We supply 10 kV substations for factories, housing estates and small utilities, and need an oil-immersed distribution transformer for them.
It stands outdoors in a locked, fenced compound, so its terminals may be bare.

1. Rating: 1000 kVA continuous, three-phase, 50 Hz, 10 kV to 400 V with the neutral brought out. Vector group Dyn11, to run beside units already in service.
2. One person must be able to match it to a supply up to 5% high or low, in 2.5% steps, with the unit dead and its oil undisturbed.
3. Losses: at most 1.2 kW unloaded, and at most 12 kW more at full load.
4. A short circuit at the low-voltage terminals may draw no more than 26 kA, and the unit must survive it for 2 s.
5. High-voltage tests: 35 kV for one minute and 75 kV impulse.
6. Air from -5 to 35 °C, and rain. There is no supply for fans or pumps. Temperature rises to IEC 60076-2.
7. The oil must stay dry for life, with no drying agent to replace.
8. Pressure from an internal fault must escape before the tank bursts.
9. Size at most 2100 x 1350 mm and 2000 mm high; mass at most 4 t with oil.
10. The plinth has four M20 anchors on an 820 mm square.
11. Connections: high-voltage cable lugs for M12; low-voltage busbars with four 14 mm holes on a 50 mm square; neutral on an M30 stud; site earth on M12.
12. Oil level and temperature are checked, and oil is sampled and topped up, on site. Core and windings must come out for repair without cutting welds.
13. Volume: 300 a year.

The maker is a medium-sized transformer works with sheet-metal, welding, machining, winding and painting shops. Its suppliers offer castings, forgings, extrusions, mouldings, ceramics, glass, springs, insulation and standard hardware.

---

**What the rating asks for**

1000 kVA means 1443 A in each low-voltage (LV) line, and 57.7 A in each high-voltage (HV) line or 33.3 A in a delta winding. About 12 kW of heat must leave without fans. Some 1000 litres of oil change volume by about 0.75 litres per degree. A short circuit multiplies the currents by about 17, and the forces by the square of that.

**1. Steel that fills a round coil**

Round coils resist short-circuit forces best, so the core must fill a circle. Seven strip widths from 210 to 80 mm, stacked 198 mm deep, give 33,420 mm² inside a 220 mm tube. A square core in the same 215 mm circle has about 23,100 mm² and would need 2.3 T, which is beyond saturation.

Twenty LV turns give 231 V / 20 = 11.55 V a turn. At 96% steel that is 11.55 / (4.44 x 50 x 0.0321) = 1.62 T. Eighteen turns would give 1.80 T, with more no-load loss and little margin below saturation.

**2. Windings that share the fault force**

- **LV:** copper foil 530 x 0.95 mm, 504 mm², 2.9 A/mm². Current can spread over the foil's height to face the HV current, which keeps endwise force low. A coil of parallel strips can't do this.
- **HV:** two coils a phase, each of 455 turns in 11 layers of 5.3 x 2.36 mm strip. The voltage between neighbouring layers is about 2 x 41.4 x 11.55 = 960 V. One tall coil with 11 layers would double it.
- **Insulation:** LV and HV stand 12 mm apart with a paper tube between. Phases stand 23 mm apart with a 3 mm barrier, and the HV coils stand 50 mm from the yokes.
- **Inward force on the foil:** the strips in its oil duct stand 15° apart, which leaves about 21 mm unsupported on the round part.
- **Endwise force:** four M16 screws press each phase. At 25 N m each gives 25 / (0.2 x 0.016) = 7.8 kN.

**3. Five ratios without opening the oil**

Links under the cover would be simpler, but changing them exposes the oil. A rotary changer hangs from the cover instead, with its shaft sealed by two O-rings. Each HV coil has taps at 411, 433 and 455 turns. A roller joins one upper tap to one lower tap, giving 822, 844, 866, 888 or 910 turns. The middle ratio is 866 / 20 = 43.3, as 10,000 V to 231 V requires.

Each roller bridges two neighbouring contacts, 18° a step. A notched head holds the handle, and the weather cap can't reach its thread until the handle is seated.

**4. A tank that breathes without air**

Between -5 and 80 °C the oil's volume changes by 85 x 0.75 = 64 litres.

- A conservator takes this easily, but breathes damp air through a drying agent.
- A sealed gas cushion that starts at atmospheric pressure and stays below 25 kPa needs 64 x 126 / 25 = 320 litres even with the gas kept cold, and far more as it warms. Over the tank's 0.925 m² that adds at least 345 mm, making the unit at least 2155 mm high.
- A full, sealed tank with flexible fins needs neither, so it is chosen.

The fins also cool the oil. Sixty-six of them, 1000 mm high and 235 mm deep, give about 35 m² with the wall between them: 11,850 / 35 = 340 W/m². Fins on the long sides alone would have to be 352 mm deep for the same area, making the unit 1417 mm wide.

The 1.52 mm sheet must flex. Closing the tank with its oil at 50 °C lets the fins work both ways about their flat shape. They take an estimated 2.2 litres per kPa, so 80 °C gives about +10 kPa and -5 °C about -19 kPa.

**5. Letting a fault out upward**

The fins are estimated to give way at 44 to 59 kPa, and oil head adds about 6.5 kPa at their mid height. A valve that opens at 35 kPa would let 41.5 reach them, which is too close. The relief spring is therefore compressed 19.3 mm at only about 4.7 N/mm. Its 91 N on a 67.8 mm sealing circle opens at 25 kPa, with 31.5 at the fins. A hood covers the disc.

**6. One lift for everything inside**

A welded cover needs no gasket, but must be cut open for repair. This one has 34 M12 bolts. Steel rods beside the gasket stop its squeeze at 7.9 mm from 10.

Core and coils hang from the cover on four M20 rods, so they lift out with it. Lowered, they find two coned pins and settle on rubber pads that take up the scatter of the tank's depth.

Two of the four tank hooks may carry the whole unit. They are checked at 16.5 kN each, which together is 8.5% above its estimated weight. With the sling at the outer end of the throat, the root of a 9.53 mm hook would see 16,500 x 62.5 / 5640 mm³ = 183 MPa. Even in S355, yield is only 1.9 times that, too little for a lift. The hooks are therefore 19.05 mm plate, whose root sees 16,500 x 62.5 / 11,270 mm³ = 92 MPa; S355 of that thickness yields at 345, 3.8 times as much. They are welded to the collar through their full thickness, so that the seam is as thick as the root. The bending of the 7.94 mm S235 collar behind them, and the side pull of slanting slings, have to be worked out before release.

**7. Heavy current past brittle porcelain**

Ordinary steel round the LV stems would heat by eddy currents, so that part of the cover is stainless. Looped packs of copper foil join bars to stems, because the cover moves with pressure and solid bars would load the porcelain. Pins in keyways stop the stems turning.

**How the pieces are made**

- Tank plate: S235, laser-cut and bent where needed, which needs no special press tools at 300 a year. Fin walls: folded from coil, 19,800 fins a year.
- Core: grain-oriented sheet, sheared with mitred ends and stacked.
- Coils: wound; pressboard rings routed with oil slots.
- Insulating supports inside: densified wood, sawn or routed.
- Changer: phenolic laminate in the oil, turned and milled, with silvered copper contacts; aluminium head, handle and cap above the cover.
- LV flags: sand-cast brass, with the contact faces and threads machined.
- Bushings: fired porcelain. Mating parts leave room for 3% firing scatter and the glaze.
- Bought: fasteners, threaded rod, disc springs, O-rings, cable lugs, drain valve, and the hand pump for sampling, which isn't in the model yet.

**Order of assembly**

1. Weld and paint tank and cover.
2. Stack the bottom yoke and the limbs, whose sheets interlace; clamp the yoke and bolt it to its feet.
3. Wind, dry and cure each phase under pressure; shim the HV coils; lower the phases on and wedge them.
4. Lace and clamp the top yoke; tighten tie rods, then pressing screws.
5. Fit bushings and changer to the cover, hang the core from it, and connect links and leads.
6. Dry the whole, tighten the pressing screws again, lower it in and bolt down.
7. Fit gauge and valves, fill with hot oil in a vacuum chamber, since air outside would crush the fins, and close at 50 °C.

**Check against the brief**

1. Voltages and vector group: met by turns and connections. Full-load running, and load sharing with the units in service, which needs like impedances, are to be tested; the buyer has still to be asked for theirs.
2. Taps: range and steps met, with five positions and 22 / 866 = 2.5% a step. One person can turn the handle's 13 N m with a spanner; the laminate shaft's strength at that is to be tested.
3. Losses: to be tested. Unloaded, about 1.05 kW is estimated. Hot LV windings lose 3 x 1443² x 0.00069 = 4.3 kW and HV windings 3 x 33.3² x 1.65 = 5.5 kW; with about 1 kW of stray loss that makes 10.8 kW.
4. Short circuit: to be tested. Estimated impedance of 5.8% gives 1443 / 0.058 = 25 kA. Two seconds heat the LV foil by about 30 K.
5. Voltage tests: to be tested.
6. Cooling and weather: temperature rises to be tested. Skirt, hood and caps shed rain; their tightness is to be tested too.
7. Dry oil: to be tested. The tank is sealed and needs no drying agent, but at -5 °C its seals must hold against about 19 kPa of suction.
8. Fault pressure: to be tested. When the valve opens at 25 kPa, oil head makes about 31.5 kPa at the fins' mid height; they are estimated to give way at 44 to 59 kPa.
9. Size: met, 1869 x 1183 x 1810 mm against 2100 x 1350 x 2000. Mass: estimated at 3100 kg against 4000, to be weighed.
10. Plinth: met, 22 mm holes on 820 mm.
11. Connections: met, with M12 HV studs, four 14 mm holes on a 50 mm square in each LV flag, an M30 neutral stud and an M12 earth boss.
12. Upkeep: met for level, temperature and repair, by gauge, thermometer pocket and bolted cover. Topping up at the filler is met only with the oil near 50 °C, or with the care described below. Sampling is met only with the oil above about 15 °C. Below that the suction exceeds the 12 kPa of oil head at the drain valve, which would draw in air if simply opened. The hand pump for this has still to be added and packed with each unit. It needs a non-return valve and an oil-filled hose, and is worked against the shut drain valve before that is opened. At -5 °C it has 19 - 12 = 7 kPa to overcome.
13. Volume: the processes suit 300 a year; not costed.

The fins are the weak spot. Their folds are estimated at 230 MPa in hot service against a yield of 235, so there is no margin above 80 °C mean oil. This stays open: they need sheet of higher yield, and sums for the mean oil temperature at full load in 35 °C air and for the folds' fatigue life. After a fault that opens the valve they may keep a set, and must be inspected before further use. Sealing also demands care when topping up, which the buyer hasn't yet agreed to. Opened with the oil well above 50 °C, the filler overflows. Below that, the filler must be shut with the oil at 50 °C, or 0.75 litres drawn off afterwards for each degree below that. Hot overflow can scald, so a warning plate, glued to the cover beside the gauge, says to open the filler only when the thermometer reads 50 °C or less. The rule for drawing off must be added to it.

design.py (build123d, millimetres) builds the pieces and their assembly, and ends with product, the parts list, where each made piece names the folder of its shop programs. Its other words: bodies: what moves as one, the first standing still; joins: how the copies of a body hold; joints: a tree, each at 0 in the pose drawn; stops: copies that meet at the end of a range; followers: pushed along until they touch; springs: their two ends; order: each copy with the way it comes from, and how far; show: about six seconds of the product at work; yearly: how many are made in a year; spec: the ratings, loads, sizes and flows of such a product; drives: what moves each axis; tools: tool points with their payload; harnesses: wires and cables with their ends, holds and runs, cut to length; fills: oil, gas, sand, potting or vacuum in a vessel, not drawn. Part 1 of 5:

FILE: design.py
"""Sealed oil-immersed distribution transformer, 1000 kVA, 10 kV / 400 V, Dyn11.

The long axis is y, the low-voltage (LV) side +x, the high-voltage (HV) side -x.
"""

import math

from build123d import *

# Plate, bar and tube have the nearest inch size in stock (6.35, 9.525, 53.975 and so on)

# ---- Rating
HZ, HV_VOLTS, HV_AMPS, COIL_AMPS, TAP_RANGE, LV_VOLTS, LV_AMPS = 50, 10_000, 57.7, 33.3, 0.05, 400, 1443

# ---- Standard parts
# thread: across flats, bolt head, nut, washer's bore, outside and thickness (ISO 4017, 4032, 7089)
HEX = {6: (10, 4, 5.2, 6.4, 12, 1.6), 8: (13, 5.3, 6.8, 8.4, 16, 1.6), 10: (16, 6.4, 8.4, 10.5, 20, 2),
       12: (18, 7.5, 10.8, 13, 24, 2.5), 16: (24, 10, 14.8, 17, 30, 3), 20: (30, 12.5, 18, 21, 37, 3)}
NUT = {d: row[2] for d, row in HEX.items()}
WASHER = {d: row[5] for d, row in HEX.items()}
LOCK_NUT = {10: 5, 12: 6, 16: 8, 20: 10}  # ISO 4035
CLEAR = {4: 4.5, 6: 6.6, 8: 9, 10: 11, 12: 14, 16: 18, 20: 22}
SPRING_WASHER = {8: (14.8, 8.1, 2), 12: (21.1, 12.2, 2.5)}  # DIN 127 B: outside, bore, thickness
SPRING_PIN_D, SPRING_PIN_WALL, SPRING_PIN_LEAD, SPRING_PIN_SLOT = 5, 1, 1, 0.6  # ISO 8752, as fitted; 5.4 to 5.6 across when free
CONICAL_WASHER = {6: (14, 6.4, 1.5), 12: (29, 13, 3)}  # DIN 6796, pressed flat: outside, bore, thickness
CONICAL = {d: row[2] for d, row in CONICAL_WASHER.items()}
SERRATED_WASHER = (24, 12.4, 1.6)  # NF E 25-511, M12: its teeth cut through the paint, so that every cover bolt bonds cover and tank
PIPE_D, PIPE_PITCH = 26.441, 1.814  # G3/4, ISO 228; the drain valve is set on its nipple with oil-proof thread sealant
UNDERCUT_W, UNDERCUT_DEPTH, UNDERCUT_OVER = 2, 0.75, 0.25  # DIN 76: width and depth in pitches; mm beyond an inside thread
EDGE = 0.5  # chamfer on turned edges
SEAL_FREE, SEAL = 3, 2.4  # flat nitrile gaskets, as cut and as pressed
SEAL_STRETCH = 1.5  # a bushing's gasket clings to its spigot

# ---- Base
BASE_HOLES, BASE_HOLE_D = 820, 22
CHANNEL_H, CHANNEL_W, CHANNEL_WALL, CHANNEL_L = 120.65, 57.15, 6.35, 886
CHANNEL_Y = 381  # back of the web
GUSSET, GUSSET_T, GUSSET_X = 114, 6.35, 300

# ---- Tank
PLATE, PLATE_BEND, COLLAR_T = 6.35, 9, 7.94
# The tank is filled with hot oil under vacuum, bled with the gauge brim-full, drained to the marks and shut when the oil has cooled to 50 C.
# The fins then work both ways about their flat shape: +10 kPa in the gauge with the oil's mean at 80 C, -10 kPa at 20 C, -20 kPa at -10 C.
OIL_LITRES = 995  # at 20 C
WALL_X, WALL_Y = 347, 690  # outside of the fin walls, between the fins
WALL_Z, WALL_H, WALL_RIM = 324, 1006, 3
FIN_SHEET, FIN_GAP, FIN_DEPTH, FIN_PITCH = 1.52, 6.4, 235, 56
FIN_W = FIN_GAP + 2 * FIN_SHEET
FIN_TIP_R = 3.6
PINCH_L, PINCH_RAMP, PINCH = 20, 4, 1.1
SIDE_FINS, SIDE_MARGIN = 22, 75
END_FINS, END_MARGIN = 11, 45
FIN_ROD_D, FIN_ROD_OVER, FIN_ROD_IN = 9.525, 7, 8
PAN_X, PAN_Y = WALL_X - FIN_SHEET, WALL_Y - FIN_SHEET
IN_X, IN_Y = PAN_X - PLATE, PAN_Y - PLATE
FLOOR = CHANNEL_H + PLATE
WALL_LAP = 16
PAN_TOP, COLLAR_Z = WALL_Z + WALL_LAP, WALL_Z + WALL_H - WALL_LAP
PAN_LIP = 6
PAN_WAY = [(-PAN_X, PAN_TOP - CHANNEL_H), (-PAN_X, 0), (PAN_X, 0), (PAN_X, PAN_TOP - CHANNEL_H)]
POST_LEG = 55
POST_WAY = [(-POST_LEG, 0), (0, 0), (0, POST_LEG)]
CORNER_SHEET, CORNER_BEND = FIN_SHEET, 2
FRAME_T, SIDE_FRAME_W, END_FRAME_W, FRAME_Z = 12.7, 57.15, 34.925, 328  # the lower frame takes the fin walls' outward thrust
KNEE_L, KNEE_TOE, KNEE_SNIPE = 130, 15, 25
COVER_TOP, COVER_T = 1415, 7.94
COVER_Z = COVER_TOP - COVER_T
STOP_D, STOP_IN, STOP_SHORT, KEEPER_IN = 7.938, 7, 50, 4  # rods on both sides of the gasket set its squeeze and keep it on the rim
RIM_T, RIM_W, RIM_X, RIM_Y, RIM_R = 9.53, 78, 401, 744, 8
RIM_TOP = COVER_Z - STOP_D
RIM_Z = RIM_TOP - RIM_T
GASKET_T, GASKET_W, GASKET_IN = 10, 24, 12
BOLT_X, BOLT_Y, SIDE_BOLTS, END_BOLTS, COVER_BOLT_L = 374, 712, 12, 7, 55
HOOK_T, HOOK_Y, HOOK_THROAT, HOOK_OUT, HOOK_STEP_Z, HOOK_TIP_Z = 19.05, 683, 408, 441, 1366, 1291
HOOK_R, HOOK_TIP_R, HOOK_STEP_R = 8, 12, 4
TAG_W, TAG_H, TAG_T, TAG_Y, TAG_Z, TAG_EDGE = 178, 126, 0.76, FIN_PITCH, 1204, 8
TAG_CARRIER_T, TAG_R, TAG_SCREWS, TAG_SCREW_L = 4.76, 3, 144, 6
DRAIN_X, DRAIN_Z, NIPPLE_D, NIPPLE_L, NIPPLE_SHOULDER, NIPPLE_BORE = -150, 156, 28.575, 56, 35, 18
VALVE_L, VALVE_DEEP, VALVE_AF, VALVE_BORE, VALVE_BALL, VALVE_STEM, VALVE_H, VALVE_REACH = 62, 14, 32, 20, 28, 8, 48, 92
PLUG_L, PLUG_COLLAR, PLUG_RING = 16, 32, 2
EARTH_X, EARTH_Z, EARTH_D, EARTH_L, EARTH_BOLT_L = 150, 220, 31.75, 30, 25
BOND_COLLAR_X, BOND_Z, BOND_COVER_X, BOND_Y = -187, 1354, -312, 665  # bosses for the earth link across the gasket
LOCATOR_X, LOCATOR_D, LOCATOR_H, LOCATOR_LEAD, LOCATOR_TIP, LOCATOR_HOLE = 85, 31.75, 60, 22, 6, 35

# ---- Cover
COVER_X, COVER_Y, COVER_R = 410, 753, 15
SKIRT_T, SKIRT_H, SKIRT_GAP = 5, 34.925, 1
EYE_T, EYE_W, EYE_HOLE, EYE_H, EYE_X, EYE_Y = 19.05, 88, 46, 64, 157, 552
INSERT_W, INSERT_OVER, INSERT_R = 130, 65, 20  # stainless, against eddy currents round the LV stems
BOSS_D, BOSS_H, BOSS_THREAD = 38.1, 35, 30
WARNING_L, WARNING_W, WARNING_X, WARNING_Y = 100, 60, -90, -650  # beside the gauge, clear of the cover bolts

# ---- Core
STEPS = ((210, 46), (195, 90), (180, 116), (160, 142), (135, 166), (110, 184), (80, 198))  # strip's width, stack over it
STRIP, STACK = STEPS[0][0], STEPS[-1][1]
CORE_SHEET, LIMB_PITCH, WINDOW_H = 0.27, 405, 620
LIMBS = (LIMB_PITCH, 0, -LIMB_PITCH)  # phases A, B, C
PAD_D, PAD_BORE, PAD_FREE, PAD_H = 68, 38, 10, 8  # nitrile of 60 Shore A under the feet, as cut and under the weight of core and coils
FOOT_Z, SOLE = FLOOR + PAD_H, 30.5
LOW_YOKE_Z = FOOT_Z + SOLE + STRIP / 2
TOP_YOKE_Z = LOW_YOKE_Z + STRIP + WINDOW_H
CORE_Z = (LOW_YOKE_Z + TOP_YOKE_Z) / 2
LINER_T, LINER_HOLE = 3, 16.5
CLAMP_H, CLAMP_W, CLAMP_WALL, CLAMP_L = 127, 63.5, 6.35, 1270
CLAMP_X = STACK / 2 + LINER_T
CLAMP_TOP, CLAMP_FOOT = TOP_YOKE_Z + CLAMP_H / 2, LOW_YOKE_Z - CLAMP_H / 2
FLANGE_X = 140  # line of the holes in the clamps' flanges
WEB_X, RIB_GAP = CLAMP_X + CLAMP_WALL, 0.5
RIB_H = CLAMP_H - 2 * (CLAMP_WALL + RIB_GAP)  # what is welded between the flanges
STIFFENER_OUT, STIFFENER_W, STIFFENER_WALL, VENT_D, VENT_PITCH = 50.8, 38.1, 3.175, 6, 94
RIB_Y, RIB_OUT, RIB_SNIPE, RIB_R = 536, 54, 8, 3
TIE_YS, TIE_L = [k * LIMB_PITCH / 2 for k in (3, 1, -1, -3)], 1020
END_BLOCK_W, END_BLOCK_HOLE, YOKE_ROD_UP, YOKE_ROD_L = 100, 21, 28, 272
YOKE_ROD_Y = LIMB_PITCH + STRIP / 2 + END_BLOCK_W / 2
YOKE_DRAW = 4  # the end blocks are so much shorter than the stack, and the rods, drawn to 20 N m, press the sheets
END_BLOCK_L = STACK - YOKE_DRAW
BAND_W, BAND_T, BAND_Y, BAND_ROOM = 25, 3, 238, 6
FOOT_L, FOOT_W, FOOT_H, FOOT_SINK_D, FOOT_SINK, FOOT_BOLT_L = 360, 80, CLAMP_FOOT - FOOT_Z, 34, 16, 90
FOOT_STEPS = [(over, SOLE + (STRIP - width) / 2) for width, over in STEPS if width > CLAMP_H]
HANGER_D, HANGER_Y, HANGER_L = 20, 504, 275  # close to the lifting eyes, so that the cover is hardly bent
STRAP_T, STRAP_W, STRAP_BEND, STRAP_TUCK, STRAP_X, STRAP_Y, STRAP_OVER, STRAP_BOLT_L = 0.46, 25, 1, 40, 95, 70, 15, 30
STRAP_WAY = [(-STRAP_X, STEPS[-1][0] / 2 - STRAP_TUCK), (-STRAP_X, CLAMP_H / 2 + STRAP_T), (-FLANGE_X - STRAP_OVER, CLAMP_H / 2 + STRAP_T)]

# ---- Coils
TUBE_R, LV_R, LV_OUT, LV_H, LV_DUCT_R = 110, 113, 141, 560, 127
FLANK_TURN, NOSE_R = 45, 12  # toward +x the layers leave the circle and run straight to a flat nose over the LV bars
DUCT, STRIP_PITCH, STRIP_W, STRIP_T, NOSE_STRIP_Y = 5, 30, 12, 8, 24
STRIP_TURNS = range(FLANK_TURN, 361 - FLANK_TURN, STRIP_PITCH)
DUCT_STRIPS = len(STRIP_TURNS) + 2  # two stand on the nose
# A short circuit presses the foil inward, so the LV duct's strips stand close, on flanks and nose too: no span is over 23.
LV_STRIP_TURNS, FLANK_STRIPS, LV_NOSE_STRIP_YS = range(FLANK_TURN, 361 - FLANK_TURN, STRIP_PITCH // 2), (25, 49), (-26, 0, 26)
LV_STRIPS = len(LV_STRIP_TURNS) + 2 * len(FLANK_STRIPS) + len(LV_NOSE_STRIP_YS)
LV_CROSSING, HV_CROSSING = (13, 30), (32, 15)  # where the conductor crosses its duct: length, slant
BED_FROM, BED_W = 24, 31  # along the flank
BARRIER_R = math.hypot(LV_OUT + STRIP_T, STRIP_W / 2)
HV_R, HV_OUT, HV_H, HV_DUCT_R = 153, 191, 250, 170  # each of a phase's two HV coils
LV_TURNS, FOIL_T, FOIL_MARGIN, TURN_PAPER = 20, 0.95, 15, 0.18  # the paper between the turns stands out by the margin at both ends
FOIL_W = LV_H - 2 * FOIL_MARGIN
HV_TURNS, HV_LAYERS, TAP_TURNS, HV_WIRE = 455, 11, 22, (5.3, 2.36)  # the two coils give 910, 888, 866, 844 or 822 turns
RING_T, RING_R, RING_PLAY, RING_BAR_GAP = 20, 205, 2.5, 3
HV_END = RING_T / 2 + HV_H
SHIM_T = 1  # 0.5 to 2, as needed
TAIL_GAP_TURN, TAIL_GAP_W, TAIL_UP, TAIL_BEND, TAIL_OVER, TONGUE_EDGE = 150, 50, 10, 4, 5, 14
OIL_SLOT_W, OIL_SLOT_SWEEP, OIL_SLOT_RS = 6.35, 18, (LV_DUCT_R, LV_OUT + STRIP_T / 2, HV_DUCT_R)
SLOT_TURNS, FLANK_SLOT_TURNS, NOSE_SLOT_L = [turn + STRIP_PITCH / 2 for turn in STRIP_TURNS[:-1]], (6, 20), 28
PHASE_BARRIER_T, PHASE_BARRIER_W = 3, 240
WEDGE_W, WEDGE_TAPER = 40, 3
WEDGE_ROOM = math.sqrt(TUBE_R**2 - (WEDGE_W / 2) ** 2) - STACK / 2  # a pair of wedges fills it
COIL_H = LV_H + 2 * RING_T
BLOCK_L, BLOCK_W, NOSE_BLOCK_X, NOSE_BLOCK_Y = 64, 20, 160, 48
BLOCK_SPOTS = ((45, 164), (135, 164), (165, 148))  # turn, radius: over the duct strips, between the oil slots
BLOCK_H, TOP_BLOCK_H = TOP_YOKE_Z - CLAMP_H / 2 - CORE_Z - COIL_H / 2, 36
# Four screws M16 in the upper clamps press each phase, with 8 kN each at 25 N m; they are drawn up again after drying, and locked.
PRESS_X, PRESS_Y, PRESS_SCREW_L = 136, 84, 55
PRESS_BOSS_L, PRESS_BOSS_W, PRESS_BOSS_H = 52, 44.45, 25.4
SHOE_W, SHOE_HEEL, SHOE_TOE, SHOE_T, SHOE_R, SHOE_SEAT_D, SHOE_SEAT = 60, 42, 62, 12.7, 8, 17, 3
SHOE_Z = COIL_H / 2 + TOP_BLOCK_H

# ---- LV bars and lead cleats
BAR_T, BAR_W, BAR_BEND, BAR_BOLTS, BAR_BOLT_L = 9.53, 63.5, 12, 32, 40
BAR_FOOT = CORE_Z - LV_H / 2
FINISH_X = LV_OUT + BAR_T  # the whole winding lies between the start bar, on the core tube, and the finish bar
FINISH_RUN_Z, STAR_RISER_X, STAR_Z = 983, 262, 1070
NEUTRAL_BAR_X, NEUTRAL_LAP_Y, NEUTRAL_LAP_Z, CLEAT_EAR_X, CLEAT_EAR_W = STAR_RISER_X + 2 * BAR_T, 356, 1256, 308, 104
START_RUN_Z, RISER_X, LAP_Z = 1009, 178, 1236
LINK_W, LINK_BEND, NEUTRAL_LINK_BEND, LINK_FOIL, JOGGLE_ANGLE = 90, 10, 6, 0.3, 10
LOOP_X, LOOP_Z, NEUTRAL_LOOP_X, NEUTRAL_LOOP_Z = 143, 1300, 300, 1308  # the inside of each link's loop: its back and its floor
CLEAT_T, CLEAT_ARM, CLEAT_ROOT, CLEAT_YS, CLEAT_BOLT_L = 18, 70, 110, (320, 140, -140, -320), 45
CLEAT_R, CLEAT_FILLET, CLEAT_SLOT = 5, 10, 10
BRACE_X, BRACE_Y, BRACE_Z, BRACE_W, BRACE_H, BRACKET_OUT = 258, 270, 1090, 88, 140, 148
BRACE_BOLT_X, BRACE_BOLTS, BRACE_BOLT_L, BRACE_HOLE = 238, 76, 45, 16  # the holes are wide, so that the brace is set to the bar
BRACE_PLAY, BRACE_RELIEF_L, BRACE_RELIEF_W = 0.6, 20, 9  # the slot for the star bar, and the cutter's run-out at its corners
LV_CLEAT = (160, 210, 460)  # rail from x, to x, half length
LEAD_D = 9.5  # 16 mm2 of stranded copper in 2 mm of crepe paper
GROOVE_W, GROOVE_DEPTH, GROOVE_R, GROOVE_LIP = 11, 10, 5, 2  # each lead is laid into its grooves from the side
LEAD_X, TAP_LEAD_PITCH, LINE_LEAD_Y, FINISH_LEAD_Y = 240, 16, 100, 140
HV_CLEAT = (213, LEAD_X + GROOVE_DEPTH / 2, 570)
CLEAT_BAR_W, CLEAT_BAR_SCREW_YS, CLEAT_BAR_SCREW_L = 38, (475, 225, 70, -70, -225, -475), 80
LEAD_RUN_Z = 1250  # the tap leads cross the yoke at this height, and rise round the tap changer
BRIDGE_L, BRIDGE_H, BRIDGE_T, BRIDGE_ARCH, BRIDGE_BOLT_L = 316, LEAD_RUN_Z + GROOVE_DEPTH / 2 - CLAMP_TOP - CLEAT_T, 25, 32, 120
BRIDGE_XS, BRIDGE_YS = range(90, -11, -20), (*CLEAT_YS[:2], CLEAT_YS[3])
RAIL_D, RAIL_L, RAIL_X = 19.05, 930, -70
RAIL_Z = LEAD_RUN_Z - (GROOVE_DEPTH + RAIL_D) / 2

# ---- HV bushings, 12 kV 250 A (DIN 42531): heights from the cover's top
HV_X, HV_YS = -263, (380, 0, -380)
HV_HOLE, HV_STUDS, HV_STUD_L = 74, 123, 55
HV_TAIL_D, HV_TAIL, HV_SHOULDER_D, HV_SHOULDER_Z, HV_BORE = 70, 75, 104, 25, 26
HV_CORE_D, HV_SHED_D, HV_SHEDS, HV_NECK_D, HV_NECK_Z = 64, 134, (99, 150, 201), 44, 232
SHED_UNDER, SHED_OVER, SHED_UNDER_R, SHED_OVER_R = 4, 3, 3, 4  # a shed's rim, below and above its height
HV_ROOT_UNDER, HV_ROOT_OVER, HV_ROOT_R, HV_NECK_OVER, HV_NECK_R = 10, 20, 8, 22, 3  # where it meets the core or the neck
PORCELAIN_EDGE, HV_TAIL_R, HV_WAIST_D, HV_WAIST_R = 2, 8, 68, 6
HV_THROAT_D, HV_THROAT_Z, HV_BORE_TOP, HV_CAP_BORE, HV_CAP_RECESS = 15, 207, 197, 14, 48
HV_CAP_D, HV_CAP_Z, HV_CAP_TOP, HV_CAP_LIP_R, HV_CAP_CROWN_R = 63, 228, 260, 7, 15
STEM_SEAL_FREE, STEM_SEAL = 6, 4.8
HV_STEM_D, HV_STEM_END_D, HV_STEM_LOW, HV_STEM_TOP, HV_STEM_THREAD, HV_TAIL_THREAD = 12.7, 12, -130, 325, 76, 53  # M12 at both ends
# Whatever meets a porcelain leaves room for 3% of firing scatter and 0.2 of glaze.
KEY_W, KEY_DEPTH, KEY_UP, KEY_PLAY, HV_KEY_L = 8, 13, 7, 5, 40  # a pin through each stem lies in a keyway in its porcelain's lower end
HV_DISC_D, HV_DISC_T, HV_DISC_BORE, HV_DISC_SPIGOT, HV_DISC_SPIGOT_D = 50, 5, 13, 4, 24
HV_TUBE_D, HV_TUBE_BORE, HV_TUBE_L = 22, 13, 255
HV_SLEEVE_D, HV_SLEEVE_H = 29, 74
HV_SLEEVE_BORE, NEUTRAL_SLEEVE_BORE = 23, 42.5  # the sleeves stretch over the terminals' washers and nuts
CLAW_W, CLAW_TOE, CLAW_HEEL, CLAW_OUT, CLAW_T, CLAW_TURNS = 26, 42, 72, 82, 12, (45, 135, 225, 315)
LUG_T, LUG_W, LUG_L, LUG_BARREL, LUG_BORE, LUG_CRIMP, LUG_AXIS = 2, {6: 13, 12: 20}, 36, 8.5, 5.5, 20, 4  # DIN 46235, 16 mm2
HV_LUG_TURNS = (-65, -115)  # a stem's two lugs, for a start and for a finish, fan out toward +y
ANGLE_LUG_OUT, ANGLE_LUG_DROP = 22, 24  # the tap leads' lugs are angled down over the tap changer's flange

# ---- LV bushings, 1 kV 2000 A, and neutral, 1 kV 1250 A (DIN 42530): heights from the cover's top
LV_X, LV_YS, NEUTRAL_Y = 233, (200, 0, -200), 360
LV = dict(stem=42, pitch=3, hole=70, spigot=66, foot=92, body=69, shed=106, shed_z=69, cap_z=85, cap_top=122, washer=62, af=53.975, nut=22, top=232)
NEUTRAL = dict(stem=30, pitch=2, hole=56, spigot=53, foot=74, body=51, shed=82, shed_z=63, cap_z=79, cap_top=110, washer=46, af=38.1, nut=18, top=218)
LV.update(link_af=66.675, spring=(90, 46, 3.5))  # the nuts that nip the link; disc spring DIN 2093 B, pressed flat
NEUTRAL.update(link_af=47.625, spring=(63, 31, 2.5))
LV.update(recess=71, key=55)  # the bore of pads and lower porcelain round the spigot; the stem's pin
NEUTRAL.update(recess=58, key=45)
LV_FOOT_Z, LV_WAIST_Z, LV_WAIST_IN, LV_FOOT_R, STEM_GAP, LV_CAP_LIP = 20, 28, 2, 6, 1.25, 4
LV_ROOT_UNDER, LV_ROOT_OVER, LV_ROOT_R, LV_BODY_R, CAP_GAP = 8, 10, 5, 3, 1
STEM_WASHER_T = 4.76
THRUST_T = 7.94
LOW_RING_H, LOW_PAD_T, STEM_OVER, NUT_SPIGOT, NUT_SPIGOT_PLAY = 30, 2, 7, 3, 0.5
LV_SPIGOT_Z, LOW_RING_RECESS = -14, 8  # the spigot ends clear of the recess's floor, so the stem's whole pull lies on gasket and cover
NEUTRAL_SLEEVE_D, NEUTRAL_SLEEVE_H = 48, 95
FLAG_Z, BARREL_D, BARREL_H, FLAG_SLIT = 163, 56, 72, 3
PALM_W, PALM_T, PALM_X, PALM_Z, PALM_TOP = 110, 14, -22, 88, 190  # heights from the flag's foot
FLAG_NECK_Z, FLAG_WAIST_Z, FLAG_BLEND, FLAG_SCOOP, FLAG_DRAFT, FLAG_STOCK = 34, 60, 4, 14, 1.5, 2.5
PALM_HOLES, PALM_HOLE_D, PALM_HOLE_Z = 50, 14, 145  # the 2000 A flag of DIN 43675
EAR_W, EAR_R, EAR_OUT, PINCH_X, PINCH_ZS, PINCH_HOLE, PINCH_BOLT_L = 25, 15, 57, 42, (20, 54), 13, 45

# ---- Tap changer, five positions: heights from the cover's top
TAP_Y, TAP_STEP, TAP_POSITIONS = -85, 18, 5
TAP_PHASES = (60, 180, 300)
TAP_HOLE, TAP_SHOULDER_D, TAP_SPIGOT_D, TAP_LAND_TOP, TAP_THREAD_TOP, TAP_NECK_TOP = 43, 112, 36, -6, 25, 52
TAP_GASKET_D, TAP_RECESS_D = 70, 80
TAP_KEY_R, TAP_KEY_D, TAP_KEY_L, TAP_KEY_HOLE, TAP_KEY_DEPTH = 48, 6, 12, 8, 13
TAP_FLANGE_D, TAP_FLANGE_Z, TAP_FLANGE_T, TAP_THRUST_Z = 176, -84, 14, -30
BELL_ROOF_D, BELL_ROOF_R, BELL_MOUTH_D, BELL_D, BELL_TOP, BELL_BLEND, BELL_EDGE = 56, 3, 100, 120, -26, 10, 2
CONTACT_R, CONTACT_D, CONTACT_H, CONTACT_NOSE, CONTACT_ROOT, CONTACT_STUD, CONTACT_HOLE = 75, 14, 20, 2, 0.2, 32, 6.2
SHAFT_D, SHAFT_PLAY, SHAFT_LOW, SHAFT_TOP, SHAFT_RINGS = 20, 0.1, -122, 106, (10, 30)
SHAFT_COLLAR_D, SHAFT_COLLAR_H, SHAFT_END_PLAY, SHAFT_TAPPED, SHAFT_DRILLED = 28, 8, 0.2, 18, 22
RING_GROOVE, CLIP_GROOVE = (16, 3.4), (19, 1.3)  # floor's diameter, width: O-ring 16 x 2.5; circlip DIN 471
DRIVE_D, DRIVE_TOP, DRIVE_T, DRIVE_HUB, DRIVE_PIN_Z = 128, -88, 20, 40, -115
LID_T, LID_SCREW_R, LID_SCREWS, LID_SCREW_L = 3, 44, 3, 12
ROLLER_D, ROLLER_BORE, ROLLER_H, ROLLER_PLAY = 28, 16, 15, 0.2
ROLLER_Z = DRIVE_TOP - ROLLER_PLAY - ROLLER_H / 2
HALF_STEP = math.radians(TAP_STEP / 2)
ROLLER_R = CONTACT_R * math.cos(HALF_STEP) - math.sqrt(((ROLLER_D + CONTACT_D) / 2) ** 2 - (CONTACT_R * math.sin(HALF_STEP)) ** 2)
ROLLER_TRAVEL = 3.2
PLUNGER_D, PLUNGER_L, PLUNGER_BORE, CONTACT_SPRING = 11.9, 9, 12, (11.2, 1.6, 20)  # spring: outside, wire, fitted length; its 70 N give 42 N at each contact
PLUNGER_TAIL_D, PLUNGER_TAIL_L = 7.5, 8
PLUNGER_R = ROLLER_R - ROLLER_D / 2
NEST_PLAY = 1.5  # more than the shaft's backlash, so that each roller settles on both its contacts
NEST_W, NEST_DEPTH, NEST_BACK, NEST_R = ROLLER_D + NEST_PLAY, ROLLER_H + 2 * ROLLER_PLAY, PLUNGER_R - ROLLER_TRAVEL, 7
SPRING_SEAT_R = PLUNGER_R - PLUNGER_L - CONTACT_SPRING[2]
HEAD_D, HEAD_Z, HEAD_SEAT, HEAD_BORE, HEAD_FLOOR, HEAD_TOP = 82, 27, 39, 29, 56, 80
HEAD_THREAD, HEAD_PITCH, HEAD_SHOULDER, HEAD_THREAD_TOP = 72, 1.5, 41, 51.5
HEAD_SCREW_Z, HEAD_SCREW_L, HEAD_SCREW_SEAT, HEAD_SCREW_TIP_R = (HEAD_Z + HEAD_SEAT) / 2, 25, 6.1, 15.5
CROWN_IN, CROWN_OUT, NOTCH_W, NOTCH_Z, TEETH_Z = 54, 66, 5.2, 60, 72.5  # a handle left on a tooth holds the cap clear of its thread
POINTER_D, POINTER_L, POINTER_Z, POINTER_KNURL, HANDLE_LIFT = 5, 50, 63, 6, 13
SLOT_W, SLOT_UNDER = 5.1, 0.6  # the pointer's slot in the shaft, and its room under the seated pointer
PIN_HOLE = 4.98  # reamed for the pointer, whose knurl bites into it
HANDLE_D, HANDLE_RIM, HANDLE_RIM_Z, HANDLE_TOP, HANDLE_WELL, HANDLE_SPRING = 36, 56, 94, 116, 28, (24.6, 1.6, 28)
HANDLE_AF, HANDLE_HEX_Z = 36, 104  # for a spanner, ISO 272
HANDLE_WASHER, HANDLE_SCREW_L = (24, 8.4, 2), 20  # ISO 7093, M8: outside, bore, thickness
TAP_CAP_D, TAP_CAP_TOP, TAP_CAP_WALL, TAP_CAP_BORE, TAP_CAP_STEP = 82, 121, 4, 69, 64

# ---- Oil gauge with filler: heights from the cover's top
GAUGE_Y = -570
GAUGE_FOOT_D, GAUGE_FOOT_H, GAUGE_FLOOR, GAUGE_PORT, GAUGE_THREAD = 63.5, 42, 12, 25, 48
GAUGE_FOOT_MOUTH, GAUGE_LOW_LAND, GAUGE_SCREW_Z, GAUGE_SCREW_L, GAUGE_SCREWS = 28, 30, 36, 8, (60, 150)  # two set screws lock the tube in its foot
GAUGE_D, GAUGE_LAND_Z = 53.975, 338
GAUGE_BORE, GAUGE_LAND_TOP, GAUGE_TOP, GAUGE_TOP_THREAD, GAUGE_PITCH = 38.1, 350, 368, 52, 1.5
WINDOWS, WINDOW_W, WINDOW_L, WINDOW_R, WINDOW_Z, WINDOW_TURN = 5, 17, 30, 2.5, 253, -80
MARK_ZS, MARK_SWEEP, MARK_D, MARK_DEPTH = (158, 185), 70, 1.587, 0.5  # lowest and highest filling level
GLASS_D, GLASS_BORE, GLASS_SEAT = 45, 39, 226
GLASS_WELL, GLASS_GASKET_BORE = 46, 41  # the well centres both gaskets; pressed, their bore closes to 39.6, outside the glass's
COLLAR_D, COLLAR_LOW, COLLAR_TOP, COLLAR_SPIGOT, COLLAR_SCREW_Z, COLLAR_SCREWS = 64, 339, 372, 386, 347, (105, 225, 345)
FILLER_D, FILLER_LOW, FILLER_TOP = 69.85, 359, 395
FILLER_STEP, FILLER_WALL, COLLAR_SCREW_L = 376, 5, 8
FLOAT_D, FLOAT_L, FLOAT_SLANT, FLOAT_FALL, FLOAT_RISE, FLOAT_ROD_D, DRUM_D, DRUM_H = 36, 110, 15, 88, 20, 4, 37, 50
GLUE_GAP, DRUM_WALL, DRUM_FLOOR, DRUM_LEAD, DRUM_HOLE, DRUM_HOLES, DRUM_HOLES_R, FILLER_PORT = 0.1, 1.5, 6, 2, 9, 4, 10.5, 32
FLOAT_TOE = FLOAT_D / 2 * math.tan(math.radians(FLOAT_SLANT))
FLOAT_Z = GAUGE_FLOOR + FLOAT_FALL + FLOAT_TOE  # it floats 66 deep, so oil midway between the marks holds the drum at the windows

# ---- Thermometer pocket
POCKET_X, POCKET_Y, POCKET_CAP_D, POCKET_CAP_TOP = 48, -635, 41.275, 41
POCKET_D, POCKET_LOW, POCKET_BORE, POCKET_COLLAR, POCKET_SEAT, POCKET_TOP = 22, -90, 14, 38.1, 14, 30
POCKET_THREAD, POCKET_PITCH, POCKET_FLOOR, POCKET_CAP_ROOF, POCKET_HOLE = 30, 2, -81, 37, 22.5

# ---- Pressure relief valve, 25 kPa: heights from the cover's top
RELIEF_Y, RELIEF_D, RELIEF_BOLTS, RELIEF_BOLT_COUNT, RELIEF_BOLT_L = 604, 180, 145, 4, 50
NECK_D, NECK_BORE, NECK_H, NECK_FLANGE_T = 76.2, 63.5, 159, 12.7
SEAT_Z, SEAT_T = NECK_H + NECK_FLANGE_T + SEAL, 14
SEAT_D, SEAT_H, SEAT_CREST, SEAT_BITE = 72, 4, 0.8, 0.32  # the spring presses the seat's ridge so deep into nitrile of 40 Shore A
SEAT_TOP = SEAT_Z + SEAT_T
DISC_D, DISC_T, DISC_LIFT, DISC_STEM, DISC_PIN, DISC_PLAY, DISC_BOSS_D, DISC_BOSS_H = 78, 6, 8, 16, 8, 0.4, 28, 4
DISC_Z = SEAT_TOP + SEAT_H + SEAL_FREE - SEAT_BITE
HOOD_D, HOOD_H, HOOD_WALL, HOOD_BEND = 112, 48, 1.9, 3.5
HOOD_POST, HOOD_POST_D, HOOD_POST_R, HOOD_POSTS, HOOD_SCREW_L = 52, 9.525, 44.5, (45, 165, 285), 65
RELIEF_SPRING = (36, 3.2, SEAT_TOP + HOOD_POST - DISC_Z - DISC_T)
SPRING_COILS = {"contact": (6.5, 26), "handle": (3.5, 38), "relief": (5.5, 58.6)}  # active coils, free length
BLEED_R, BLEED_TURN, BLEED_AF, BLEED_H, BLEED_SCREW_L = 73, 225, 22.225, 37, 12
BLEED_THREAD, BLEED_PITCH, BLEED_SPIGOT, BLEED_TAPPED, BLEED_RING, AIR_WAY_W, AIR_WAY_H = 10, 1, 10, 14, 1, 6.35, 3

UP = (Align.CENTER, Align.CENTER, Align.MIN)
DOWN = (Align.CENTER, Align.CENTER, Align.MAX)
OUTWARD = (Align.MIN, Align.CENTER, Align.MIN)
CORNER = (Align.MIN, Align.MIN, Align.MIN)
BOTH = (1, -1)


def outline(points, plane=Plane.XY):
    """A closed sketch through the points; a third number rounds that corner, a negative one chamfers it."""
    with BuildSketch(plane) as sketch:
        with BuildLine():
            Polyline(*[p[:2] for p in points], close=True)
        make_face()
        for u, v, size in (p for p in points if len(p) == 3):
            corner = sketch.vertices().sort_by_distance((u, v, 0))[0]
            if size > 0:
                fillet(corner, size)
            else:
                chamfer(corner, -size)
    return sketch.sketch


def bent_strip(points, thick, radius):
    """The edge view, on XZ, of a bent strip; the points follow its right-hand face."""
    ways = [(Vector(b) - Vector(a)).normalized() for a, b in zip(points, points[1:])]
    right, left = [], []
    for point, before, after in zip(points, [ways[0], *ways], [*ways, ways[-1]]):
        across = Vector(point) + Vector(0, 0, thick).cross(before + after) / (1 + before.dot(after))
        radii = [(), ()] if before == after else [(radius + thick,), (radius,)][:: 1 if before.cross(after).Z > 0 else -1]
        right.append((*point, *radii[0]))
        left.append((across.X, across.Y, *radii[1]))
    return outline(right + left[::-1], Plane.XZ)


def turned(*points):
    """A piece revolved about z from its half section (radius, height, corner as in outline)."""
    with BuildPart() as piece:
        revolve(outline(points, Plane.XZ), Axis.Z)
    return piece.part


def male_thread(d, pitch, shoulder, tip):
    """Half section of an outside thread, from the undercut at its shoulder to the chamfer at its tip."""
    lead = math.copysign(pitch, tip - shoulder)
    root, flank, end = d / 2 - UNDERCUT_DEPTH * pitch, UNDERCUT_DEPTH * lead, shoulder + UNDERCUT_W * lead
    return [(root, shoulder), (root, end), (d / 2, end + flank), (d / 2, tip - flank), (root, tip)]


def female_thread(d, pitch, floor, mouth):
    """Half section of an inside thread, from the undercut at its floor to the countersink at its mouth."""
    way, wide = math.copysign(1, mouth - floor), d / 2 + UNDERCUT_OVER
    end = floor + way * UNDERCUT_W * pitch
    return [(wide, floor), (wide, end), (d / 2, end + way * UNDERCUT_OVER), (d / 2, mouth - way * UNDERCUT_OVER), (wide, mouth)]


def ring(outside, bore, height):
    with BuildPart() as piece:
        with BuildSketch():
            Circle(outside / 2)
            Circle(bore / 2, mode=Mode.SUBTRACT)
        extrude(amount=height)
    return piece.part


def tapped_boss(outside, d, height):
    return turned((d / 2, 0, -UNDERCUT_OVER), (outside / 2, 0, -EDGE), (outside / 2, height, -EDGE), (d / 2, height, -UNDERCUT_OVER))


def rod(d, length):
    with BuildPart() as piece:
        Cylinder(d / 2, length)
    return piece.part


def block(x, y, z):
    with BuildPart() as piece:
        Box(x, y, z)
    return piece.part


def polar(radius, degrees):
    return radius * math.cos(math.radians(degrees)), radius * math.sin(math.radians(degrees))


def spread(half, count):
    return [-half + 2 * half * k / (count - 1) for k in range(count)]


def pitched(pitch, count):
    return spread(pitch * (count - 1) / 2, count)


BOLT_SPOTS = [(s * BOLT_X, y) for s in BOTH for y in spread(BOLT_Y, SIDE_BOLTS)] + [(x, s * BOLT_Y) for s in BOTH for x in spread(BOLT_X, END_BOLTS)[1:-1]]
LOWER_CLAMP_HOLES = [(s * LIMB_PITCH, CLEAR[12]) for s in BOTH]
UPPER_CLAMP_HOLES = [(s * HANGER_Y, CLEAR[HANGER_D]) for s in BOTH] + [(y, CLEAR[10]) for y in (*CLEAT_YS, -STRAP_Y)]
PRESS_YS = [limb + s * PRESS_Y for limb in LIMBS for s in BOTH]
CONTACT_TURNS = [phase + turn for phase in TAP_PHASES for turn in pitched(TAP_STEP, TAP_POSITIONS + 1)]
LID_SCREW_SPOTS = [polar(LID_SCREW_R, 360 * k / LID_SCREWS) for k in range(LID_SCREWS)]
NOTCH_TURNS = pitched(TAP_STEP, TAP_POSITIONS)
TAP_LEAD_YS = [limb - y for limb in LIMBS for y in pitched(TAP_LEAD_PITCH, TAP_POSITIONS + 1)]
LINE_LEAD_YS = [limb + y for limb in LIMBS for y in (LINE_LEAD_Y, -FINISH_LEAD_Y)]


# ---- Tank


def channel(height, width, wall, length):
    """A channel along y, the back of its web on x = 0, open toward +x."""
    with BuildPart() as bar:
        with BuildSketch(Plane.XZ):
            Rectangle(width, height, align=(Align.MIN, Align.CENTER))
            with Locations((wall, 0)):
                Rectangle(width, height - 2 * wall, align=(Align.MIN, Align.CENTER), mode=Mode.SUBTRACT)
        extrude(amount=length / 2, both=True)
    return bar.part


def make_base_channel():
    with BuildPart() as base:
        add(channel(CHANNEL_H, CHANNEL_W, CHANNEL_WALL, CHANNEL_L))
        with Locations([(BASE_HOLES / 2 - CHANNEL_Y, s * BASE_HOLES / 2) for s in BOTH]):
            Hole(BASE_HOLE_D / 2)
    return base.part


def make_gusset():
    with BuildPart() as gusset:
        extrude(outline([(0, 0), (0, -GUSSET), (GUSSET_T, -GUSSET), (GUSSET, -GUSSET_T), (GUSSET, 0)]), GUSSET_T)
    return gusset.part


def make_pan():
    height, lip_top, corner = PAN_TOP - CHANNEL_H, WALL_Z - CHANNEL_H, PAN_Y - CORNER_BEND
    with BuildPart() as pan:
        extrude(bent_strip(PAN_WAY, PLATE, PLATE_BEND), PAN_Y + PAN_LIP, both=True)
        for s in BOTH:  # the lips run out under the fin walls
            cut = [(s * corner, height), (s * corner, lip_top), (s * (PAN_Y + PAN_LIP), lip_top - PAN_LIP), (s * (PAN_Y + PAN_LIP), height)]
            extrude(outline(cut, Plane.YZ), WALL_X, both=True, mode=Mode.SUBTRACT)
    return pan.part


def make_pan_end():
    height = PAN_TOP - FLOOR
    with BuildPart() as end:
        extrude(outline([(-IN_X, 0, PLATE_BEND), (IN_X, 0, PLATE_BEND), (IN_X, height), (-IN_X, height)]), PLATE)
    return end.part


def make_pan_drain_end():
    with BuildPart() as end:
        add(make_pan_end())
        with Locations((DRAIN_X, DRAIN_Z - FLOOR)):
            Hole(NIPPLE_BORE / 2)
    return end.part


def make_side_frame_bar():
    return block(SIDE_FRAME_W, FRAME_T, 2 * IN_Y)


def make_end_frame_bar():
    return block(FRAME_T, END_FRAME_W, 2 * (IN_X - SIDE_FRAME_W))


def make_pan_knee():
    """It ties the lower frame to the floor over a base channel; oil drains through its open corner."""
    height = FRAME_Z - FRAME_T / 2 - FLOOR
    with BuildPart() as knee:
        extrude(outline([(0, 0, -KNEE_SNIPE), (0, height), (PLATE - SIDE_FRAME_W, height), (-KNEE_L, KNEE_TOE), (-KNEE_L, 0)]), PLATE / 2, both=True)
    return knee.part


def make_corner_post():
    with BuildPart() as post:
        extrude(bent_strip(POST_WAY, PLATE, PLATE_BEND), (COLLAR_Z - PAN_TOP) / 2, both=True)
    return post.part


def make_collar_side():
    return block(2 * (PAN_Y - CORNER_BEND), RIM_Z - COLLAR_Z, COLLAR_T)


def make_collar_end():
    return block(2 * (PAN_X - COLLAR_T), RIM_Z - COLLAR_Z, COLLAR_T)


def make_rim_side():
    with BuildPart() as rim:
        extrude(outline([(-RIM_W, -RIM_Y), (0, -RIM_Y, RIM_R), (0, RIM_Y, RIM_R), (-RIM_W, RIM_Y)]), RIM_T)
        with Locations([(BOLT_X - RIM_X, y) for y in spread(BOLT_Y, SIDE_BOLTS)]):
            Hole(CLEAR[12] / 2)
    return rim.part


def make_rim_end():
    with BuildPart() as rim:
        Box(2 * (RIM_X - RIM_W), RIM_W, RIM_T, align=(Align.CENTER, Align.MAX, Align.MIN))
        with Locations([(x, BOLT_Y - RIM_Y) for x in spread(BOLT_X, END_BOLTS)[1:-1]]):
            Hole(CLEAR[12] / 2)
    return rim.part


def make_side_gasket_stop():
    return rod(STOP_D, 2 * (RIM_Y - 2 * STOP_IN))


def make_end_gasket_stop():
    return rod(STOP_D, 2 * (RIM_X - STOP_SHORT))


def make_side_gasket_keeper():
    return rod(STOP_D, 2 * (RIM_Y - RIM_W))


def make_end_gasket_keeper():
    return rod(STOP_D, 2 * (RIM_X - RIM_W))


def make_lifting_hook():
    """Its root's top corner, under the rim, is the origin."""
    rim, throat, out = RIM_X - PAN_X, HOOK_THROAT - PAN_X, HOOK_OUT - PAN_X
    step, seat, tip = HOOK_STEP_Z - RIM_Z, WALL_Z + WALL_H - RIM_Z, HOOK_TIP_Z - RIM_Z
    with BuildPart() as hook:
        extrude(outline([(0, 0), (0, seat), (throat, seat, HOOK_R), (throat, tip, HOOK_TIP_R), (out, tip, HOOK_TIP_R),
                         (out, step, HOOK_R), (rim, step, HOOK_STEP_R), (rim, 0)]), HOOK_T)
    return hook.part


def wall_length(count, margin):
    return (count - 1) * FIN_PITCH + FIN_W + 2 * margin


def fin(inset):
    """One fin with its round tip and pinched ends; inset by the sheet, the oil in it."""
    half, high = FIN_W / 2 - inset, WALL_H / 2 - WALL_RIM - inset
    crease = WALL_H / 2 - WALL_RIM - PINCH_L
    end = [(half, crease - PINCH_RAMP), (half - PINCH, crease), (half - PINCH, high)]
    side = [(x, -z) for x, z in end[::-1]] + end
    root = [(half, 0), (half, FIN_SHEET), (half - PINCH, FIN_SHEET + PINCH_RAMP)]  # the pinch runs out into the wall
    tip, radius = FIN_SHEET + FIN_DEPTH - inset, FIN_TIP_R - inset
    with BuildPart() as body:
        extrude(outline([(-half, 0), (half, 0), (half, tip, radius), (-half, tip, radius)]), high, both=True)
        extrude(outline(side + [(-x, -z) for x, z in side], Plane.XZ), tip, both=True, mode=Mode.INTERSECT)
        extrude(outline(root + [(-x, y) for x, y in root[::-1]]), high, both=True)
    return body.part


def fin_wall(count, margin):
    spots = [(margin + FIN_W / 2 + k * FIN_PITCH, 0, WALL_H / 2) for k in range(count)]
    outside, inside = fin(0), fin(FIN_SHEET)
    with BuildPart() as wall:
        Box(wall_length(count, margin), FIN_SHEET, WALL_H, align=CORNER)
        with Locations(spots):
            add(outside)
            add(inside, mode=Mode.SUBTRACT)
    return wall.part


def make_side_fin_wall():
    return fin_wall(SIDE_FINS, SIDE_MARGIN)


def make_end_fin_wall():
    return fin_wall(END_FINS, END_MARGIN)


CORNER_WAY = [(wall_length(END_FINS, END_MARGIN) / 2 - PAN_X, -CORNER_SHEET), (CORNER_SHEET, -CORNER_SHEET), (CORNER_SHEET, PAN_Y - wall_length(SIDE_FINS, SIDE_MARGIN) / 2)]


def make_corner_strip():
    with BuildPart() as strip:  # the end wall's sheet where it turns the corner, as a piece of its own
        extrude(bent_strip(CORNER_WAY, CORNER_SHEET, CORNER_BEND), WALL_H / 2, both=True)
    return strip.part


def make_side_fin_rod():
    return rod(FIN_ROD_D, (SIDE_FINS - 1) * FIN_PITCH + 2 * FIN_ROD_OVER)


def make_end_fin_rod():
    return rod(FIN_ROD_D, (END_FINS - 1) * FIN_PITCH + 2 * FIN_ROD_OVER)


def tag(thick, hole):
    with BuildPart() as plate:
        with BuildSketch():
            RectangleRounded(TAG_W, TAG_H, TAG_R)
            with GridLocations(TAG_SCREWS, TAG_H - 2 * TAG_EDGE, 2, 2):
                Circle(hole / 2, mode=Mode.SUBTRACT)
        extrude(amount=thick)
    return plate.part


def make_plate_carrier():
    return tag(TAG_CARRIER_T, 4)  # tapped M4


def make_rating_plate():
    return tag(TAG_T, CLEAR[4])


def make_drain_nipple():
    bore, out = NIPPLE_BORE / 2, NIPPLE_D / 2
    return turned((bore, 0), (out, 0), (out, NIPPLE_SHOULDER, -EDGE), *male_thread(PIPE_D, PIPE_PITCH, NIPPLE_SHOULDER, NIPPLE_L), (bore, NIPPLE_L))


def make_earth_boss():
    return tapped_boss(EARTH_D, 12, EARTH_L)


def make_locating_pin():
    """Its cone catches a foot that hangs 14 aside, and has centred it before the cover's skirt reaches the rim."""
    return turned((0, 0), (LOCATOR_D / 2, 0), (LOCATOR_D / 2, LOCATOR_H - LOCATOR_LEAD), (LOCATOR_TIP / 2, LOCATOR_H), (0, LOCATOR_H))


# ---- Cover


def make_cover_gasket():
    x, y = RIM_X - RIM_W + GASKET_IN, RIM_Y - RIM_W + GASKET_IN
    with BuildPart() as gasket:
        with BuildSketch():
            RectangleRounded(2 * (x + GASKET_W), 2 * (y + GASKET_W), GASKET_W + GASKET_T)
            RectangleRounded(2 * x, 2 * y, GASKET_T, mode=Mode.SUBTRACT)
        extrude(amount=GASKET_T)
    return gasket.part


def insert_outline():
    ends = (LV_YS[-1] - INSERT_OVER, NEUTRAL_Y + INSERT_OVER)
    return outline([(LV_X + s * INSERT_W / 2, y, INSERT_R) for s in BOTH for y in ends[::s]])


def make_cover():
    with BuildPart() as cover:
        with BuildSketch():
            RectangleRounded(2 * (COVER_X - SKIRT_T), 2 * (COVER_Y - SKIRT_T), COVER_R - SKIRT_T)
            for spots, d in ((BOLT_SPOTS, CLEAR[12]), ([(HV_X, y) for y in HV_YS], HV_HOLE), ([(0, TAP_Y)], TAP_HOLE),
                             ([(0, GAUGE_Y)], GAUGE_PORT), ([(0, RELIEF_Y)], NECK_BORE), ([(POCKET_X, POCKET_Y)], POCKET_HOLE)):
                with Locations(spots):
                    Circle(d / 2, mode=Mode.SUBTRACT)
            add(insert_outline(), mode=Mode.SUBTRACT)
        extrude(amount=COVER_T)
    return cover.part


def make_cover_insert():
    with BuildPart() as insert:
        extrude(insert_outline(), COVER_T)
        with Locations([(LV_X, y) for y in LV_YS]):
            Hole(LV["hole"] / 2)
        with Locations((LV_X, NEUTRAL_Y)):
            Hole(NEUTRAL["hole"] / 2)
    return insert.part


def make_cover_skirt():
    """Flat bar bent round the cover as a drip edge; its ends meet on the HV side."""
    with BuildPart() as skirt:
        with BuildSketch():
            RectangleRounded(2 * COVER_X, 2 * COVER_Y, COVER_R)
            RectangleRounded(2 * (COVER_X - SKIRT_T), 2 * (COVER_Y - SKIRT_T), COVER_R - SKIRT_T, mode=Mode.SUBTRACT)
            with Locations((-COVER_X, 0)):
                Rectangle(4 * SKIRT_T, SKIRT_GAP, mode=Mode.SUBTRACT)
        extrude(amount=-SKIRT_H)
    return skirt.part


def make_lifting_eye():
    with BuildPart() as eye:
        with BuildSketch():
            Rectangle(EYE_W, EYE_H, align=(Align.CENTER, Align.MIN))
            with Locations((0, EYE_H)):
                Circle(EYE_W / 2)
                Circle(EYE_HOLE / 2, mode=Mode.SUBTRACT)
        extrude(amount=EYE_T / 2, both=True)
    return eye.part


def make_hanger_boss():
    return tapped_boss(BOSS_D, HANGER_D, BOSS_H)


def make_warning_plate():
    """It reads: HOT OIL. OPEN THE FILLER ONLY WHEN THE THERMOMETER READS 50 C OR LESS."""
    with BuildPart() as plate:
        with BuildSketch():
            RectangleRounded(WARNING_L, WARNING_W, TAG_R)
        extrude(amount=TAG_T)
    return plate.part


# ---- Core: packets of mitred strips, stacked along x; the sheets really lap in five steps at each mitre


def packets(strip):
    """A stepped stack; strip(half width) gives each packet's outline in y and z."""
    with BuildPart() as stack:
        for width, over in STEPS:
            extrude(outline(strip(width / 2), Plane.YZ), over / 2, both=True)
    return stack.part


def make_outer_limb():
    reach = (WINDOW_H + STRIP) / 2
    return packets(lambda w: [(w, -reach - w), (w, reach + w), (-w, reach - w), (-w, w - reach)])


def make_centre_limb():
    reach = (WINDOW_H + STRIP) / 2
    return packets(lambda w: [(0, -reach), (w, w - reach), (w, reach - w), (0, reach), (-w, reach - w), (-w, w - reach)])


def yoke(back):
    """back: 1 if the long edge is on top, -1 if it is below."""
    return packets(lambda w: [(y, back * z) for y, z in ((LIMB_PITCH + w, w), (-LIMB_PITCH - w, w), (w - LIMB_PITCH, -w), (-w, -w), (0, 0), (w, -w), (LIMB_PITCH - w, -w))])


def make_bottom_yoke():
    return yoke(-1)


def make_top_yoke():
    with BuildPart() as top:
        add(yoke(1))
        with Locations((-STRAP_X - STRAP_T / 2, STRAP_Y, STEPS[-1][0] / 2)):  # where the earth strap is tucked between the sheets
            Box(STRAP_T, STRAP_W, STRAP_TUCK, align=DOWN, mode=Mode.SUBTRACT)
    return top.part

def yoke_clamp(flange, holes):
    """flange: 1 or -1, the outer one, which has the further holes (y, diameter)."""
    x = FLANGE_X - CLAMP_X
    with BuildPart() as clamp:
        add(channel(CLAMP_H, CLAMP_W, CLAMP_WALL, CLAMP_L))
        with Locations([(x, y) for y in TIE_YS]):
            Hole(CLEAR[16] / 2)
        with BuildSketch(Plane.YZ):
            with GridLocations(2 * YOKE_ROD_Y, 2 * YOKE_ROD_UP, 2, 2):
                Circle(CLEAR[16] / 2)
        extrude(amount=CLAMP_WALL, mode=Mode.SUBTRACT)
        with BuildSketch():
            for y, d in holes:
                with Locations((x, y)):
                    Circle(d / 2)
        extrude(amount=flange * CLAMP_H, mode=Mode.SUBTRACT)
    return clamp.part


def make_lower_clamp():
    return yoke_clamp(-1, LOWER_CLAMP_HOLES)


def make_upper_clamp():
    with BuildPart() as clamp:
        add(yoke_clamp(1, UPPER_CLAMP_HOLES))
        with BuildSketch():
            with Locations([(PRESS_X - CLAMP_X, y) for y in PRESS_YS]):
                Circle(CLEAR[16] / 2)
        extrude(amount=-CLAMP_H, mode=Mode.SUBTRACT)
    return clamp.part


def make_pressing_boss():
    """The nut of a pressing screw, welded to the upper clamp's web and lower flange."""
    with BuildPart() as boss:
        Box(PRESS_BOSS_L, PRESS_BOSS_W, PRESS_BOSS_H, align=OUTWARD)
        with Locations((PRESS_X - WEB_X, 0)):
            Hole(8)  # M16
    return boss.part


def make_clamp_stiffener():
    """A tube round each tie rod, which leads its pull from the flanges into the web; oil fills it through two vents."""
    with BuildPart() as tube:
        with BuildSketch():
            RectangleRounded(STIFFENER_OUT, STIFFENER_W, 2 * STIFFENER_WALL)
            offset(amount=-STIFFENER_WALL, mode=Mode.SUBTRACT)
        extrude(amount=RIB_H / 2, both=True)
        with BuildSketch(Plane.YZ):
            with GridLocations(0, VENT_PITCH, 1, 2):
                Circle(VENT_D / 2)
        extrude(amount=STIFFENER_OUT, mode=Mode.SUBTRACT)
    return tube.part


def clamp_rib(out):
    """A plate between a clamp's flanges, its back on the web."""
    half = RIB_H / 2
    with BuildPart() as rib:
        extrude(outline([(0, -half, -RIB_SNIPE), (out, -half, RIB_R), (out, half, RIB_R), (0, half, -RIB_SNIPE)]), PLATE / 2, both=True)
    return rib.part


def make_hanger_rib():
    return clamp_rib(RIB_OUT)


def make_brace_bracket():
    with BuildPart() as bracket:
        add(clamp_rib(BRACKET_OUT))
        with Locations((BRACE_BOLT_X - WEB_X, 0)), GridLocations(0, BRACE_BOLTS, 1, 2):
            Hole(CLEAR[12] / 2)
    return bracket.part


def make_clamp_liner():
    with BuildPart() as liner:
        with BuildSketch():
            Rectangle(2 * YOKE_ROD_Y + END_BLOCK_W, CLAMP_H)
            with GridLocations(2 * YOKE_ROD_Y, 2 * YOKE_ROD_UP, 2, 2):
                Circle(LINER_HOLE / 2, mode=Mode.SUBTRACT)
        extrude(amount=LINER_T)
    return liner.part


def make_end_block():
    with BuildPart() as beam:
        with BuildSketch(Plane.YZ):
            Rectangle(END_BLOCK_W, CLAMP_H)
            with GridLocations(0, 2 * YOKE_ROD_UP, 1, 2):
                Circle(END_BLOCK_HOLE / 2, mode=Mode.SUBTRACT)
        extrude(amount=END_BLOCK_L / 2, both=True)
    return beam.part
